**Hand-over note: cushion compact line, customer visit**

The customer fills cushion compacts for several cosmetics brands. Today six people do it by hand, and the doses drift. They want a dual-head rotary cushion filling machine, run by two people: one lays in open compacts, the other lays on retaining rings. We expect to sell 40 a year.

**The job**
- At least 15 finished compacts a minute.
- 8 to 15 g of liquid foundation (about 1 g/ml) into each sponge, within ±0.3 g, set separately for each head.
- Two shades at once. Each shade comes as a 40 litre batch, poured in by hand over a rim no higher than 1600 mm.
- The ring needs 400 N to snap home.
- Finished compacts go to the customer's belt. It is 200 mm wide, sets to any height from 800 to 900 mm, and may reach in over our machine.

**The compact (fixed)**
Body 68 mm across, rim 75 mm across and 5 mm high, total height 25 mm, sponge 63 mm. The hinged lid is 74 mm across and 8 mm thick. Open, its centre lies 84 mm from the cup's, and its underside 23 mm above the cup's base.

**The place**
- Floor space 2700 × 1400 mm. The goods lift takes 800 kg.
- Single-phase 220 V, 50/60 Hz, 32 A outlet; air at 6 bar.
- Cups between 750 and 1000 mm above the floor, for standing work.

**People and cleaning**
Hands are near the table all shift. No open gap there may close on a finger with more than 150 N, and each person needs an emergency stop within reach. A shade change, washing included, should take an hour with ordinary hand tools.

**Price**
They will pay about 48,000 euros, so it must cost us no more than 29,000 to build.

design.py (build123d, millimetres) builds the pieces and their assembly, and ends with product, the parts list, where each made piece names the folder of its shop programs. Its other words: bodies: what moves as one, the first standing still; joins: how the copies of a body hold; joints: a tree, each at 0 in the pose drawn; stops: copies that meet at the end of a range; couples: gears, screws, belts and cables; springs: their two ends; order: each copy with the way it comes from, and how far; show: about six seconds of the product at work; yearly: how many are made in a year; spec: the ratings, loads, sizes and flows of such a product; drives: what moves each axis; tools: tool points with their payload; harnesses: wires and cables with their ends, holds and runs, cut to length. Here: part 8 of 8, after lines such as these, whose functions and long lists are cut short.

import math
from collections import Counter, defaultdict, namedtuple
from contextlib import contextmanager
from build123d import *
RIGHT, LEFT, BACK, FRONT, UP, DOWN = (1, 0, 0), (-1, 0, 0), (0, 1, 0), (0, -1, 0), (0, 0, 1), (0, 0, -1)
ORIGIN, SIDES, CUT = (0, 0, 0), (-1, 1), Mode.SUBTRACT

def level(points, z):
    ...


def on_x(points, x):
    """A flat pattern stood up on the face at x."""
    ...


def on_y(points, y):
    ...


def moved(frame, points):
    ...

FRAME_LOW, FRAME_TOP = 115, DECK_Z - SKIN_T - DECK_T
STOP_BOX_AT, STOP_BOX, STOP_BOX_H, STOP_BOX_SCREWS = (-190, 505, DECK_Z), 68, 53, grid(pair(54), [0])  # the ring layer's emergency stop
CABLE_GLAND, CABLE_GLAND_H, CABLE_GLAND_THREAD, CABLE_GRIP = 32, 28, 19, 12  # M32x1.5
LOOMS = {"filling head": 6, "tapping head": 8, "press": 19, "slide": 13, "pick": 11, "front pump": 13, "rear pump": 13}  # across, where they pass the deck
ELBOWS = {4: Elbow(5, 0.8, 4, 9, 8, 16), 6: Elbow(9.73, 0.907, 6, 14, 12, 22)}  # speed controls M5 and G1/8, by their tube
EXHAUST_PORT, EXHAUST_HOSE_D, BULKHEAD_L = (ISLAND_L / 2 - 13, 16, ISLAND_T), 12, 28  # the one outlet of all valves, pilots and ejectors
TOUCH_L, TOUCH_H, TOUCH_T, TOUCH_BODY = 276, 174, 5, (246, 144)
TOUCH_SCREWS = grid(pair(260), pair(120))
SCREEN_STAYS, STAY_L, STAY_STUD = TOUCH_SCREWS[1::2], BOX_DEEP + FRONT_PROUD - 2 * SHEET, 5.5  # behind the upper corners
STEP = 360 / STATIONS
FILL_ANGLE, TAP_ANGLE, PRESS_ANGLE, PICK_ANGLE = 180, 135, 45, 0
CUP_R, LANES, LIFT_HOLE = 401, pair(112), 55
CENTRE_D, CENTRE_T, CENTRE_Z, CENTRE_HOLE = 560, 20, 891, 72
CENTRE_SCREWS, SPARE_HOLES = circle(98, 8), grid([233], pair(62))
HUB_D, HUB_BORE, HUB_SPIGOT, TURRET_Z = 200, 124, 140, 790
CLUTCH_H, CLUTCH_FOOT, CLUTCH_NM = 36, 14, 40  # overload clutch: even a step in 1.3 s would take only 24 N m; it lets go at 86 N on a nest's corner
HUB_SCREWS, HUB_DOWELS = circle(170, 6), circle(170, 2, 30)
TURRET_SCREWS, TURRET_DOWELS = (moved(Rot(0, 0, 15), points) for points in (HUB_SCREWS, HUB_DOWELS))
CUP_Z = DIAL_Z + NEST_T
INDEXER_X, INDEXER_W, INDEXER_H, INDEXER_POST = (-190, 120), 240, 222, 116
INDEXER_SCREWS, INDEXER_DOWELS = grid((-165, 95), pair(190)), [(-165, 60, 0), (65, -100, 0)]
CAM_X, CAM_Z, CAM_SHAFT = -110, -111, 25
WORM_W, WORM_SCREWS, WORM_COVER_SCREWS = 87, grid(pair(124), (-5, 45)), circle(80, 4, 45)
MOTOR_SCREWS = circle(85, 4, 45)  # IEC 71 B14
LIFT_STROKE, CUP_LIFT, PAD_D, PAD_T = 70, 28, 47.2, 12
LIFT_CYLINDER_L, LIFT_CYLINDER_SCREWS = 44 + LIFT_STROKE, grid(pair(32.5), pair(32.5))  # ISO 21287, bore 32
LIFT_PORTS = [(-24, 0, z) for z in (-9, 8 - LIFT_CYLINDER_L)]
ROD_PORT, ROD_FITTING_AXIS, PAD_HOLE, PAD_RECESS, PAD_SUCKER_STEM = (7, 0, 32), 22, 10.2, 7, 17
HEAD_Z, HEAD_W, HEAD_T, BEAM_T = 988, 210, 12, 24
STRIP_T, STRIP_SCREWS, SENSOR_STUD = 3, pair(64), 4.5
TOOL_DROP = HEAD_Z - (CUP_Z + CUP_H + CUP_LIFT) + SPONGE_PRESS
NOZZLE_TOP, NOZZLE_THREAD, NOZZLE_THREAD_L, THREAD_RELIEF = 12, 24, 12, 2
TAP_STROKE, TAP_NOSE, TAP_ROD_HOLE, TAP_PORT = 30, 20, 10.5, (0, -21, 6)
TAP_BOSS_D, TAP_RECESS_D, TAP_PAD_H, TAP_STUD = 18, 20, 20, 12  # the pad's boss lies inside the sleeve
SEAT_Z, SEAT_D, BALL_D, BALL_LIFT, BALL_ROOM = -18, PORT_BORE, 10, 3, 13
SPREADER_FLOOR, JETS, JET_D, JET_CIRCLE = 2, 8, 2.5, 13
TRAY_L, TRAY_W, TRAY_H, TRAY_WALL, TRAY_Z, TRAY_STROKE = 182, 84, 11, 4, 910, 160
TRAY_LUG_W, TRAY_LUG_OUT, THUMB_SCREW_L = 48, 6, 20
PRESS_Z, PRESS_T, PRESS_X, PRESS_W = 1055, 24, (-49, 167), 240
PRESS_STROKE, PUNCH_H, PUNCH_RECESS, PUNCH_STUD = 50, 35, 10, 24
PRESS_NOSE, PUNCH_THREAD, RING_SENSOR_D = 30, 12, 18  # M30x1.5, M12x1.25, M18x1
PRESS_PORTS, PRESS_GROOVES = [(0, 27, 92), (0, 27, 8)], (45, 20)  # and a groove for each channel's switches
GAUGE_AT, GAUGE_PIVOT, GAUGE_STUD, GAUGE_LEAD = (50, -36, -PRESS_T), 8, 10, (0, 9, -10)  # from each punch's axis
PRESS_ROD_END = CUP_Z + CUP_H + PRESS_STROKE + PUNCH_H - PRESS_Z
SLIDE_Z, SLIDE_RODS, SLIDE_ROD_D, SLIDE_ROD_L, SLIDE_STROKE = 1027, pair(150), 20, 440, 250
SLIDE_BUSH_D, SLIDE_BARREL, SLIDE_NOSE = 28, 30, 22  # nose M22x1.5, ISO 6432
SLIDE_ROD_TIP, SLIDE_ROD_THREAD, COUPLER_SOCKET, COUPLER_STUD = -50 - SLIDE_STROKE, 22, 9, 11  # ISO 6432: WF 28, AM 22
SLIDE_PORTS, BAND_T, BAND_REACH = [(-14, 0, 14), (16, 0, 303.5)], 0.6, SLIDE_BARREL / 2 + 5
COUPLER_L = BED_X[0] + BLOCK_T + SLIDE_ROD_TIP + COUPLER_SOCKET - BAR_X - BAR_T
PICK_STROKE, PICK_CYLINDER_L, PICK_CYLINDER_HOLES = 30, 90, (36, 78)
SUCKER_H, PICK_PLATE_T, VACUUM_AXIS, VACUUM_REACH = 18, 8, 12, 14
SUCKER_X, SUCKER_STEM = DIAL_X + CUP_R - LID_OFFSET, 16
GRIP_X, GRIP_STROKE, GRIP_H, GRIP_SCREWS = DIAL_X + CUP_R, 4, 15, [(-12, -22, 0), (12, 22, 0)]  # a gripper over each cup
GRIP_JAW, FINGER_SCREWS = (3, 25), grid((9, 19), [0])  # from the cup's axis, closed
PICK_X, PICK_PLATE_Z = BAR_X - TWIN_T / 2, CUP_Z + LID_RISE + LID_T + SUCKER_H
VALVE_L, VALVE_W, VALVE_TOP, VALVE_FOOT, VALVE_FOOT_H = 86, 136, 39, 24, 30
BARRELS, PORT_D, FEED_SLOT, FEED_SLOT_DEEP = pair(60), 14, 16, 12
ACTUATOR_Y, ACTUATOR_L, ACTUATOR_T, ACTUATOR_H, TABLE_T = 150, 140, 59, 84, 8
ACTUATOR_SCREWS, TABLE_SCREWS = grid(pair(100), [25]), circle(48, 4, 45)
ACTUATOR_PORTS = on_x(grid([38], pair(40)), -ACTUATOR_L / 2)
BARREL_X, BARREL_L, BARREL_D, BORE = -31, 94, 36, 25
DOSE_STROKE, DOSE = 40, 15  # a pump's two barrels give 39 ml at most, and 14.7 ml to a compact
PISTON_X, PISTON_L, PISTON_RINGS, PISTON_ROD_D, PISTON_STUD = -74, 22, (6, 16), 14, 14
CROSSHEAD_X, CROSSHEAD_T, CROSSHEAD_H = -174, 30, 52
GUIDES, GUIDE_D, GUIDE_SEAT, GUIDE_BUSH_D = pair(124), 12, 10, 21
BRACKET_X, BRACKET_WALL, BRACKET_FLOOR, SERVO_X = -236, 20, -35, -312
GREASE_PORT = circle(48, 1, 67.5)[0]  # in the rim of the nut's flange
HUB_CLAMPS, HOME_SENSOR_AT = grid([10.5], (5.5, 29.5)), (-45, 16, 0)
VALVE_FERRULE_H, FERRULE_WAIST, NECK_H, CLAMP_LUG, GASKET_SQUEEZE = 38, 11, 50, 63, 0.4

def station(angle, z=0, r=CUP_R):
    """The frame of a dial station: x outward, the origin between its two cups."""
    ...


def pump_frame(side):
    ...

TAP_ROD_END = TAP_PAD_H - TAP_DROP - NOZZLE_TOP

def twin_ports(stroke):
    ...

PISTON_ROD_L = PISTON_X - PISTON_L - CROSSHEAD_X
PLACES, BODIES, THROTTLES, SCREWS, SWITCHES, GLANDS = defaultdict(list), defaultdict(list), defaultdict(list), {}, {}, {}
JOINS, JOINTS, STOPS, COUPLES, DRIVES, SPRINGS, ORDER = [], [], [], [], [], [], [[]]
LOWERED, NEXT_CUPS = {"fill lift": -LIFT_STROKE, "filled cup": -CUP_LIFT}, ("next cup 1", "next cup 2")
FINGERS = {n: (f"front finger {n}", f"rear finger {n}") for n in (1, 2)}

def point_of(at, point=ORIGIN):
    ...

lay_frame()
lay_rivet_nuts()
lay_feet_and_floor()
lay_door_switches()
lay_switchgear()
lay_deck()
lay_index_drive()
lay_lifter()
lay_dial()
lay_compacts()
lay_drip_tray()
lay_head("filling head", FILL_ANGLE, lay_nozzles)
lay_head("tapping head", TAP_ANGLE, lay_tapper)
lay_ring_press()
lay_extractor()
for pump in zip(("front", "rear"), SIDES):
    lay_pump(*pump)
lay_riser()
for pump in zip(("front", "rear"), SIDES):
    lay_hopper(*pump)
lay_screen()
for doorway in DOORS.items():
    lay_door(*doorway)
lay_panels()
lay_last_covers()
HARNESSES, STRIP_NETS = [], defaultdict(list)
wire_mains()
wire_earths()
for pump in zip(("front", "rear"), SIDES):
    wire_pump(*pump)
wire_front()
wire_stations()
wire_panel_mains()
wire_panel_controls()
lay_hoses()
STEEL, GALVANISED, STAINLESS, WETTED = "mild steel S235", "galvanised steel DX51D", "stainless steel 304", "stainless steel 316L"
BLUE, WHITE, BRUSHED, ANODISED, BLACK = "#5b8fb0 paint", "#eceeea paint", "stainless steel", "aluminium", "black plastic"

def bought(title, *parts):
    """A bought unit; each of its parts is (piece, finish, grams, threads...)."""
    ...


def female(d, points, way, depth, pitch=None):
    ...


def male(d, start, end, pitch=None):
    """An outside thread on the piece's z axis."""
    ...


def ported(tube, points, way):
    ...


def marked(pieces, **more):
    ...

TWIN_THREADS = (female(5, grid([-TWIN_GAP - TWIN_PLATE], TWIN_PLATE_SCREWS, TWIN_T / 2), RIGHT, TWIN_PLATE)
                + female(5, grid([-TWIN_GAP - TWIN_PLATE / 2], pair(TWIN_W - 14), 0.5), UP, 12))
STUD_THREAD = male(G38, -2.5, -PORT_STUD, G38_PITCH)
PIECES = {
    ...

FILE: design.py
    **bought("contactor, 4-pole 25 A with mirror contact, coil 24 V 5 W", ("Contactor", "grey plastic", 480)),
    **bought("configurable safety relay with expansion module 24 V 4 W, 28 inputs, 8 safe outputs, 5 signal outputs, monitored reset", ("Safety relay", "yellow plastic", 240)),
    **bought("power supply 230 V to 24 V 4 A, current limited", ("Power supply", ANODISED, 600)),
    **bought("programmable controller 24 V 12 W, 24 inputs, 24 outputs, drive bus", ("Controller", "dark grey plastic", 620)),
    **bought("strip of ten three-level terminal blocks 1.5 mm2, 500 V 15 A, with bridges", ("Terminal strip", "grey plastic", 130)),
    **bought("servo drive 230 V 400 W", ("Servo drive", BLACK, 1000)),
    **bought("inverter 230 V 0.4 kW with two-pole brake relay", ("Inverter", "dark grey plastic", 1000)),
    **bought("valve island 24 V: ten 5/2 valves and two force valves of 1 W, four sealed regulators, pressure switch, four pilot checks, two ejectors, ducted exhaust",
             ("Valve island", ANODISED, 3000), ("Force valve", "yellow plastic", 110), ("Island regulator", ANODISED, 90), ("Pressure switch", BLACK, 20)),
    **bought("exhaust cleaner and silencer with oil cup, bulkhead M22x1.5 to push-in 12", ("Exhaust cleaner", "grey plastic", 260, male(22, 0, BULKHEAD_L, 1.5))),
    **marked(bought("blanking grommet 22", ("Floor plug", "black rubber", 4)), material="rubber"),
    **bought("vacuum filter and liquid trap, bowl 40 ml, push-in 4", ("Vacuum trap", BLACK, 60), ("Trap bowl", "clear", 16)),
    **marked(bought("self-adhesive cable tie mount 19 x 19", ("Tie mount", "white plastic", 1)), material="ABS"),
    **marked(bought("screw-down cable tie cleat M4", ("Tie cleat", "white plastic", 1)), material="PA6"),
    **{piece: entry for across in sorted(set(LOOMS.values())) for piece, entry in bought(
        f"cable gland M32x1.5, long thread, IP68, split insert for a loom of {across}", (f"Cable gland {across}", "light grey plastic", 32, male(CABLE_GLAND, 0, -CABLE_GLAND_THREAD, 1.5))).items()},
    **marked(bought("cable grommet 45", ("Cable bush", "black rubber", 8)), material="rubber"),
    **marked(bought("earthing weld stud M6 with toothed washer and nut", ("Earth stud", BRUSHED, 8)), material=STAINLESS),
    **bought("speed control elbow M5 to push-in 4", ("Speed control 4", "light grey plastic", 7, male(ELBOWS[4].thread, 0, -ELBOWS[4].stud))),
    **bought("meter-in speed control elbow M5 to push-in 4", ("Meter-in control 4", "light grey plastic", 7, male(ELBOWS[4].thread, 0, -ELBOWS[4].stud))),
    **bought("speed control elbow G1/8 to push-in 6", ("Speed control 6", "light grey plastic", 17, male(ELBOWS[6].thread, 0, -ELBOWS[6].stud, ELBOWS[6].pitch))),
    **bought("clip-in cylinder switch 24 V with upright lead", ("Slot switch", "light grey plastic", 3)),
    **marked(bought("spring steel band clip 30 for a cylinder switch", ("Switch band", BRUSHED, 4)), material=STAINLESS, flexible=True),
    **bought("push-in elbow M8 to 4", ("Vacuum elbow", "chrome", 9, female(8, [ORIGIN], UP, 9))),
    **bought("push-in tee M8 to 2 x 4", ("Vacuum tee", "chrome", 11, female(8, [ORIGIN], UP, 9))),
    **bought("long push-in elbow M5 to 4, hexagon 15 long", ("Rod elbow", "chrome", 9, male(5, 0, -ELBOWS[4].stud))),
    **bought("long push-in tee M5 to 2 x 4, hexagon 15 long", ("Rod tee", "chrome", 11, male(5, 0, -ELBOWS[4].stud))),
    **bought("touch panel 9 inch with 8 keys, 24 V 6 W", ("Touch panel", BLACK, 1000, female(4, TOUCH_SCREWS, UP, TOUCH_T - 0.5)),
             ("Touch keypad", "#7c95a8 plastic", 30), ("Touch glass", "#bcc4cc plastic", 100)),
    **bought("steel hexagon spacer M4 x 130, male and female", ("Screen stay", "zinc steel", 42, male(4, 0, STAY_STUD), female(4, [(0, 0, -STAY_L)], UP, 10))),
    **bought("signal tower 90 with buzzer, 24 V 8 W", ("Tower foot", ANODISED, 260), ("Green lamp", "#089a50 plastic", 110), ("Yellow lamp", "#f5c400 plastic", 110),
             ("Red lamp", "#e81410 plastic", 110), ("White lamp", "#dadcdc plastic", 110), ("Tower buzzer", BLACK, 120)),
    **bought("emergency stop button 22, two NC contacts 24 V", ("Emergency stop", "#d01818 plastic", 70, male(22, 0, -40, 1.5))),
    **bought("emergency stop button in a box 68 x 68, two NC contacts 24 V",
             ("Stop box", "#f5c400 plastic", 150, female(4, STOP_BOX_SCREWS, UP, 10)), ("Stop box button", "#d01818 plastic", 30)),
    **bought("emergency stop button 22, latching mushroom 48, two NC contacts 24 V", ("Stop button", "#d01818 plastic", 60, male(22, 0, -40, 1.5)), ("Stop button cap", "white plastic", 4)),
    **bought("flush stainless push button 22, IP67, one NO contact 24 V", ("Reset button", BRUSHED, 50, male(22, 0, -40, 1.5))),
    **bought("cam indexer gearbox 110, 8 stops, 270 degrees, fixed hollow post",
             ("Indexer housing", "grey paint", 44000, female(6, level(CENTRE_SCREWS, CENTRE_Z - CENTRE_T - FRAME_TOP), DOWN, 16), female(12, INDEXER_SCREWS, DOWN, 24),
              *[female(8, on_y(moved(Pos(CAM_X, CAM_Z), WORM_SCREWS), side * INDEXER_W / 2), (0, -side, 0), 18) for side in SIDES]),
             ("Indexer turret", "steel", 12000, female(10, level(TURRET_SCREWS, TURRET_Z - FRAME_TOP), DOWN, 20)), ("Indexer cam", "steel", 4600)),
    **bought("worm gearbox 050, 30:1, output flange, IEC 71 B14 input", ("Worm housing", "#4a6fa5 paint", 2300, female(6, on_y(WORM_COVER_SCREWS, -WORM_W / 2), BACK, 10)),
             ("Worm wheel", "brass", 900), ("Worm", "steel", 400)),
    **bought("axial lip seal 200 x 226 x 8, NBR in a stainless case", ("Seal case", BRUSHED, 115), ("Turret seal", "black rubber", 40)),
    **bought("hollow shaft cover 050", ("Hub cover", BLACK, 35)),
    **bought("ball-detent overload clutch for indexer 110, bore 118, free of backlash, single position, set to 40 N m",
             ("Clutch body", "blackened steel", 2600), ("Clutch flange", "blackened steel", 3100, female(10, level(HUB_SCREWS, CLUTCH_H), DOWN, 20))),
    **bought("inductive sensor M12, 24 V, range 3, IP67", ("Clutch sensor", "chrome", 25, male(12, 0, -31, 1))),
    **bought("brake motor IEC 71 B14, 230 V 370 W, 1400 rpm, with brake rectifier", ("Index motor", "grey paint", 8500, female(6, on_x(MOTOR_SCREWS, 0), RIGHT, 14)), ("Index motor shaft", "steel", 160)),
    **bought("flanged linear bush LMK16L UU, greased, with wipers", ("Lift bush", "steel", 190)),
    **marked(bought("V-ring 28", ("Bush seal", "black rubber", 2)), material="rubber NBR"),
    **marked(bought("V-ring 60 A, food grade", ("Rim seal", "white rubber", 10)), material="rubber FKM"),
    **bought("compact air cylinder ISO 21287, 32 x 70", ("Lift cylinder", ANODISED, 380, female(6, LIFT_CYLINDER_SCREWS, DOWN, 14), ported(6, LIFT_PORTS, RIGHT)),
             ("Lift piston", "chrome", 120, female(8, [(0, 0, -LIFT_CYLINDER_L - 7)], UP, 14))),
    **bought("single-acting screw-in air cylinder 16 x 30, M24x1", ("Tap cylinder", "black paint", 90, male(NOZZLE_THREAD, 0, -TAP_NOSE, 1), ported(4, [TAP_PORT], BACK)),
             ("Tap piston", "chrome", 50, male(6, TAP_ROD_END, TAP_ROD_END - TAP_STUD))),
    **bought("photoelectric sensor 24 V with background suppression and M8 socket, on a locking ball joint, stud M6", ("Cup sensor", "#8c1c28 plastic", 20, male(6, 0, SENSOR_STUD))),
    **bought("twin-rod air cylinder 20 x 160", ("Tray cylinder", ANODISED, 1000, ported(4, twin_ports(TRAY_STROKE), FRONT)), ("Tray rods", ANODISED, 330, TWIN_THREADS)),
    **bought("twin-rod air cylinder 20 x 30", ("Pick cylinder", ANODISED, 520, ported(4, twin_ports(PICK_STROKE), FRONT)), ("Pick rods", ANODISED, 170, TWIN_THREADS)),
    **bought("clip-in cylinder switch 24 V with lead", ("Cylinder switch", "light grey plastic", 10)),
    **bought("stainless knurled thumb screw DIN 464 M5x20", ("Thumb screw", BRUSHED, 17, male(5, 0, -THUMB_SCREW_L))),
    **bought("wrapped plain bush 25 x 28 x 40", ("Column bush", "bronze", 38)),
    **bought("wrapped flanged bush 12 x 14 x 12", ("Lead bush", "bronze", 5)),
    **bought("lead screw Tr16x4 with flanged nut, end machined", ("Lead screw", "steel", 270), ("Lead nut", "bronze", 170)),
    **bought("position counter, bore 12", ("Height counter", "grey plastic", 110, female(6, [(27, 0, 31)], LEFT, 21))),
    **bought("wing screw M6x24", ("Lock screw", BLACK, 14, male(6, 0, 24))),
    **bought("mushroom knob 82, bore 12", ("Hand knob", BLACK, 180, female(6, [(15, 0, 13)], LEFT, 9))),
    **bought("round air cylinder 40 x 50 with stroke setting", ("Press cylinder", WHITE, 620, male(PRESS_NOSE, 0, -22, 1.5), ported(6, PRESS_PORTS, FRONT)),
             ("Press piston", "chrome", 270, male(PUNCH_THREAD, PRESS_ROD_END, PRESS_ROD_END - PUNCH_STUD, 1.25))),
    **bought("photoelectric sensor M18, 24 V", ("Ring sensor", "chrome", 50, male(18, 0, -55, 1))),
    **bought("laser distance sensor 24 V, class 1, 65 to 135, window output, with lead, on a locking ball joint, stud M6", ("Ring gauge", BLACK, 35, male(6, 0, GAUGE_STUD))),
    **bought("inductive sensor M12, 24 V, range 4", ("Dwell sensor", "chrome", 25, male(12, 0, -31, 1))),
    **bought("coded safety switch for a door, 24 V, range 10", ("Door switch", "yellow plastic", 45)),
    **bought("coded door actuator 52 x 13 x 13", ("Switch key", "yellow plastic", 15)),
    **bought("inductive sensor M8, 24 V, range 6 on all metals", ("Home sensor", "chrome", 15, male(8, 0, -50, 1))),
    **bought("air cylinder ISO 6432, 25 x 250, cushioned", ("Slide cylinder", WHITE, 420, male(SLIDE_NOSE, 0, -22, 1.5), ported(6, SLIDE_PORTS[:1], RIGHT), ported(6, SLIDE_PORTS[1:], LEFT)),
             ("Slide piston", "chrome", 250, male(10, SLIDE_ROD_TIP + SLIDE_ROD_THREAD, SLIDE_ROD_TIP, 1.25))),
    **bought("floating rod coupler M10x1.25", ("Rod coupler", "zinc steel", 95, male(10, 12, -COUPLER_STUD, 1.25), female(10, [(0, 0, COUPLER_L)], DOWN, COUPLER_SOCKET + 1, 1.25))),
    **bought("bellows suction cup 32 with flow check valve, stem M8", ("Suction cup", "black rubber", 15, male(8, SUCKER_H, SUCKER_H + SUCKER_STEM))),
    **bought("low-profile parallel air gripper 12, stroke 8, closed by its spring with 15 N",
             ("Cup gripper", ANODISED, 90, female(4, GRIP_SCREWS, DOWN, 10), ported(4, [ORIGIN], DOWN)), ("Gripper jaw", "steel", 15, female(3, level(FINGER_SCREWS, -GRIP_H), UP, 6))),
    **bought("flat suction cup 30 with flow check valve, stem M10", ("Pad sucker", "black rubber", 15, male(10, 0, -PAD_SUCKER_STEM))),
    **bought("preset counter 48 x 48, 24 V 2 W", ("Dose counter", BLACK, 120)),
    **bought("spacer sleeve 6.4 x 12 x 8", ("Cover spacer", BRUSHED, 5)),
    **bought("rotary air actuator size 50, 90 degrees, 5.5 N m",
             ("Valve actuator", ANODISED, 1700, ported(6, ACTUATOR_PORTS, RIGHT),
              *[female(8, level(ACTUATOR_SCREWS, side * ACTUATOR_H / 2), (0, 0, -side), 14) for side in SIDES]),
             ("Actuator table", ANODISED, 300, female(5, on_y(TABLE_SCREWS, -TABLE_T), BACK, 7))),
    **bought("stainless union for braided hose 10, stud ISO 1179-2 G3/8 with FKM seal, 100 bar",
             ("Outlet fitting", "blackened steel", 50, STUD_THREAD), ("Outlet seal", "black rubber", 0.3)),
    **marked(bought("urethane buffer 12 x 26 x 6", ("Front buffer", "black rubber", 3)), material="rubber PU"),
    **marked(bought("urethane buffer 12 x 26 x 5, 90 Shore A", ("Rear buffer", "black rubber", 2.5)), material="rubber PU"),
    **bought("steel spacer sleeve 12.1 x 26 x 27", ("Buffer spacer", "zinc steel", 88)),
    **bought("stainless branch elbow with two unions for braided hose 10, stud ISO 1179-2 G3/8 with FKM seal, 100 bar",
             ("Nozzle inlet", BRUSHED, 110, STUD_THREAD), ("Inlet seal", "black rubber", 0.3)),
    **bought("linear bush LM12 UU, greased, with wipers", ("Crosshead bush", "steel", 42)),
    **bought("ball screw 16 x 5 with nut, end machined", ("Ball screw", "steel", 180, male(12, -24, -36, 1)),
             ("Ball nut", "steel", 190, female(6, level([GREASE_PORT], -5), -Vector(GREASE_PORT).normalized(), 6))),
    **bought("grease nipple DIN 71412 A M6", ("Grease nipple", "zinc steel", 3, male(6, 0, -5))),
    **bought("fixed bearing unit FK12", ("Screw bearing", "blackened steel", 190), ("Screw bearing ring", "steel", 60)),
    **bought("bearing lock nut RN12, M12x1, with set screw", ("Screw lock nut", "blackened steel", 15, female(12, [ORIGIN], UP, 8, 1))),
    **bought("clamping bellows coupling 30 x 35, bores 10 and 14", ("Shaft coupling", ANODISED, 50, female(3, on_y(HUB_CLAMPS, -0.5), FRONT, 9))),
    **bought("servo motor 60, 230 V 400 W, 1.27 N m", ("Dosing servo", "black paint", 1200), ("Dosing servo shaft", "steel", 110)),
    **marked(bought("clamp gasket DN65", ("Hopper gasket", "black rubber", 9)), material="rubber FKM"),
    **bought("hinged sanitary clamp DN65", ("Hopper clamp", BRUSHED, 210, female(6, [(CLAMP_LUG, -1, 0)], FRONT, 10)), ("Hopper clamp jaw", BRUSHED, 210)),
    **bought("stainless wing screw M6x24", ("Clamp wing screw", BRUSHED, 28, male(6, 0, -24))),
    **marked(bought("cushion compact 75 with sponge", ("Cushion cup", BLACK, 16), ("Sponge", "#f4e428 plastic", 3), ("Cup lid", "white plastic", 9)), prop=True),
}
PIECES["Sponge"]["material"], PIECES["Turret seal"]["material"] = "foam", "rubber NBR"
PIECES["Outlet seal"]["material"] = PIECES["Inlet seal"]["material"] = "rubber FKM"
PIECES["Piston rod"]["threads"] = male(6, PISTON_ROD_L, PISTON_ROD_L + PISTON_STUD)
PIECES["Piston"]["threads"] = female(6, [(0, 0, PISTON_L)], DOWN, PISTON_STUD + 1.5)
PIECES["Tapping pad"]["threads"] = female(6, [(0, 0, TAP_PAD_H)], DOWN, TAP_STUD + 2)

VALVES, DOSES, PUNCHES = ("front valve", "rear valve"), ("front dose", "rear dose"), ("ring punch 1", "ring punch 2")
BALLS, FRONT_PUMP = ("nozzle ball 1", "nozzle ball 2"), pump_frame(-1)


def pump_flows(valve, at):
    """A barrel draws from the hopper, and a quarter turn later delivers to its outlet."""
    hopper, barrel, outlet = (point_of(at, p) for p in [(0, 0, VALVE_TOP + 10), (BARREL_X - 10, BARRELS[0], 0), (VALVE_L / 2 + 5, BARRELS[0], 0)])
    return [{"of": "cosmetic emulsion", "bar": 1, "bore": 12, "in": hopper, "out": barrel, "open": {valve: 0}, "shut": {valve: 90}},
            {"of": "cosmetic emulsion", "bar": 6, "bore": 7, "in": barrel, "out": outlet, "open": {valve: 90}, "shut": {valve: 0}}]


product = {
    "name": "Dual-head rotary cushion filling machine",
    "yearly": 40,
    "pieces": PIECES,
    "bodies": dict(BODIES),
    "joins": JOINS,
    "joints": JOINTS,
    "stops": STOPS,
    "couples": COUPLES,
    "springs": SPRINGS,
    "drives": DRIVES,
    # Supplies
    #   220 V 25 A: power inlet, main breaker, mains terminals, three 10 A breakers, two of them behind the first contactor; 4 mm2
    #   24 V 4 A: power supply, behind the third breaker, to controller, safety relay and terminal strips; 0.75 mm2
    #   earth: inlet to the frame's stud, and from the frame to mains terminals, deck, end panels, screen and doors; 4 mm2
    #   air, 6 bar: air inlet, shut-off valve, filter, regulator, lubricator, soft-start dump valve, valve island; PU 10
    #   reduced air, in the island: 1 bar for the travel of punches and lifter, 2 bar for tray and pick lift, 2.5 bar for the slide
    #   exhaust of valves and ejectors: through the floor to the exhaust cleaner under the cabinet; PU 12
    #   vacuum, -0.6 bar: one ejector to the lift pads, the other to the extractor's two suction cups, each through a filter with a trap; PU 4
    # Loads
    #   index motor and its brake: first breaker, second contactor, inverter and its brake relay; 6x1 screened, in the front loom
    #   dosing servos: second breaker, second contactor, one servo drive each; 4x0.75 screened and encoder cable, in the pump looms
    #   cylinders, grippers, valve actuators and ejectors: valve island on the controller's outputs; 16x0.25, PU 6 and PU 4, in the station loom
    #   dump valve, both contactor coils and both force valves: one safe output each of the safety relay
    #   three emergency stops, four door switches, key switch and reset button: safety relay; 4x0.25, 2x0.5
    #   ring gauges, pressure switch, the punches' six switches and the lifter's two upper ones: safety relay; their own leads
    #   dwell, clutch, home, cup and ring sensors; other cylinder switches: controller inputs; their own leads
    #   touch panel: 24 V and RS-485, 4x0.34 screened; signal tower: five outputs, 6x0.25; both through the screen's post
    #   dose counters: 24 V and one output each, 3x0.25; cabinet fan: 24 V, 2x0.5
    "harnesses": [harness.entry() for harness in HARNESSES],
    "tools": [
        {"on": "Nest base-7", "at": point_of(station(270, CUP_Z)), "payload_kg": 1},
        {"on": "Lift pad-1", "at": point_of(station(FILL_ANGLE, CUP_Z + CUP_LIFT), (0, LANES[0], 0)), "payload_kg": 0.2},
        {"on": "Suction cup-1", "at": [SUCKER_X, LANES[0], PICK_PLATE_Z - SUCKER_H], "payload_kg": 0.2},
    ],
    "order": ORDER[0],
    "show": [
        {"move": {"rear valve": 90, "tapper": TAP_STROKE, "pick lift": PICK_STROKE}, "seconds": 0.4},
        {"move": {"rear dose": DOSE, BALLS[0]: BALL_LIFT, **dict.fromkeys(PUNCHES, PRESS_STROKE), "tapper": 0, "pick slide": SLIDE_STROKE}, "seconds": 1},
        {"move": {**dict.fromkeys(VALVES + BALLS + PUNCHES, 0), "pick lift": 0, **dict.fromkeys(LOWERED, -CUP_LIFT)}, "seconds": 0.4},
        {"move": {**LOWERED, **dict.fromkeys(FINGERS[1] + FINGERS[2], GRIP_STROKE)}, "seconds": 0.2},
        {"move": {"drip tray": TRAY_STROKE}, "seconds": 0.45},
        {"move": {"rear dose": 0, "dial": STEP}, "seconds": 3.9},
        {"move": {**dict.fromkeys(PUNCHES, PRESS_STROKE), "tapper": TAP_STROKE, "drip tray": 0}, "seconds": 0.45},
        {"move": {**dict.fromkeys(VALVES, 90), "tapper": 0, "fill lift": -CUP_LIFT}, "seconds": 0.3},
        {"move": {**dict.fromkeys(NEXT_CUPS, CUP_LIFT), "fill lift": 0}, "seconds": 0.2},
        {"move": {**dict.fromkeys(DOSES, DOSE), **dict.fromkeys(BALLS, BALL_LIFT), **dict.fromkeys(PUNCHES, 0)}, "seconds": 1},
        {"move": dict.fromkeys(VALVES + BALLS, 0), "seconds": 0.3},
    ],
    "spec": {
        "size": [2313, 1240, 1697],
        "grams": 650000,
        "volts": 220,
        "watts": 5000,
        "work": [
            *[{"drive": name, "by": "motor", "out": name, "travel": DOSE_STROKE, "newtons": 590, "rated": 1430} for name in DOSES],  # two pistons at 6 bar
            *[{"drive": name, "by": "fluid", "out": name, "travel": PRESS_STROKE, "newtons": 400, "rated": 750} for name in PUNCHES],
            {"drive": "fill lift", "by": "fluid", "out": "fill lift", "travel": LIFT_STROKE, "newtons": 290, "rated": 415},
            {"drive": "tapper", "by": "fluid", "out": "tapper", "travel": TAP_STROKE, "newtons": 50, "rated": 105},
        ],
        "loads": [
            *[{"on": "Press plate-1", "newtons": 750, "way": UP, "at": point_of(station(PRESS_ANGLE, PRESS_Z), (0, lane, 0))} for lane in LANES],
            {"on": "Nest base-2", "newtons": 1500, "way": DOWN},
            {"on": "Spreader-1", "newtons": 415, "way": UP},
            {"in": "Barrel-1", "bar": 44},  # the servo's peak thrust against a shut outlet; its drive is set to trip at 15
            {"in": "Valve body-1", "bar": 44},
        ],
        "flows": [flow for valve, side in zip(VALVES, SIDES) for flow in pump_flows(valve, pump_frame(side))] + [
            {"of": "cosmetic emulsion", "bar": 6, "bore": JET_D, "in": point_of(at, (0, 0, NOZZLE_TOP)), "out": point_of(at, (JET_CIRCLE / 2, 0, 1 - TOOL_DROP)),
             "open": {f"nozzle ball {n}": BALL_LIFT}, "shut": {f"nozzle ball {n}": 0}}
            for n, at in enumerate((station(FILL_ANGLE, HEAD_Z) * Pos(0, lane) for lane in LANES), 1)],
        "mates": [
            ["Motor bracket-1", "servo 60 input", point_of(FRONT_PUMP, (SERVO_X, 0, 0)), LEFT],
            ["Motor bracket-1", "FK 12 mount", point_of(FRONT_PUMP, (BRACKET_X, 0, 0)), RIGHT],
            ["Crosshead-1", "nut housing 16", point_of(FRONT_PUMP, (CROSSHEAD_X - CROSSHEAD_T, 0, 0)), LEFT],
            ["Crosshead-1", "bush seat LM12", point_of(FRONT_PUMP, (CROSSHEAD_X, GUIDES[0], 0)), RIGHT],
            ["Valve body-1", "G3/8 port", point_of(FRONT_PUMP, (VALVE_L / 2, BARRELS[0], 0)), RIGHT],
            ["Nozzle-1", "G3/8 port", point_of(station(FILL_ANGLE, HEAD_Z), (0, LANES[0], NOZZLE_TOP)), UP],
            ["Air inlet-1", "G3/8 port"],
            ["Worm housing-1", "IEC 71 B14 input"],
            ["Button plate-1", "22 hole"],
            ["Pump face-1", "cutout 48"],
        ],
    },
}
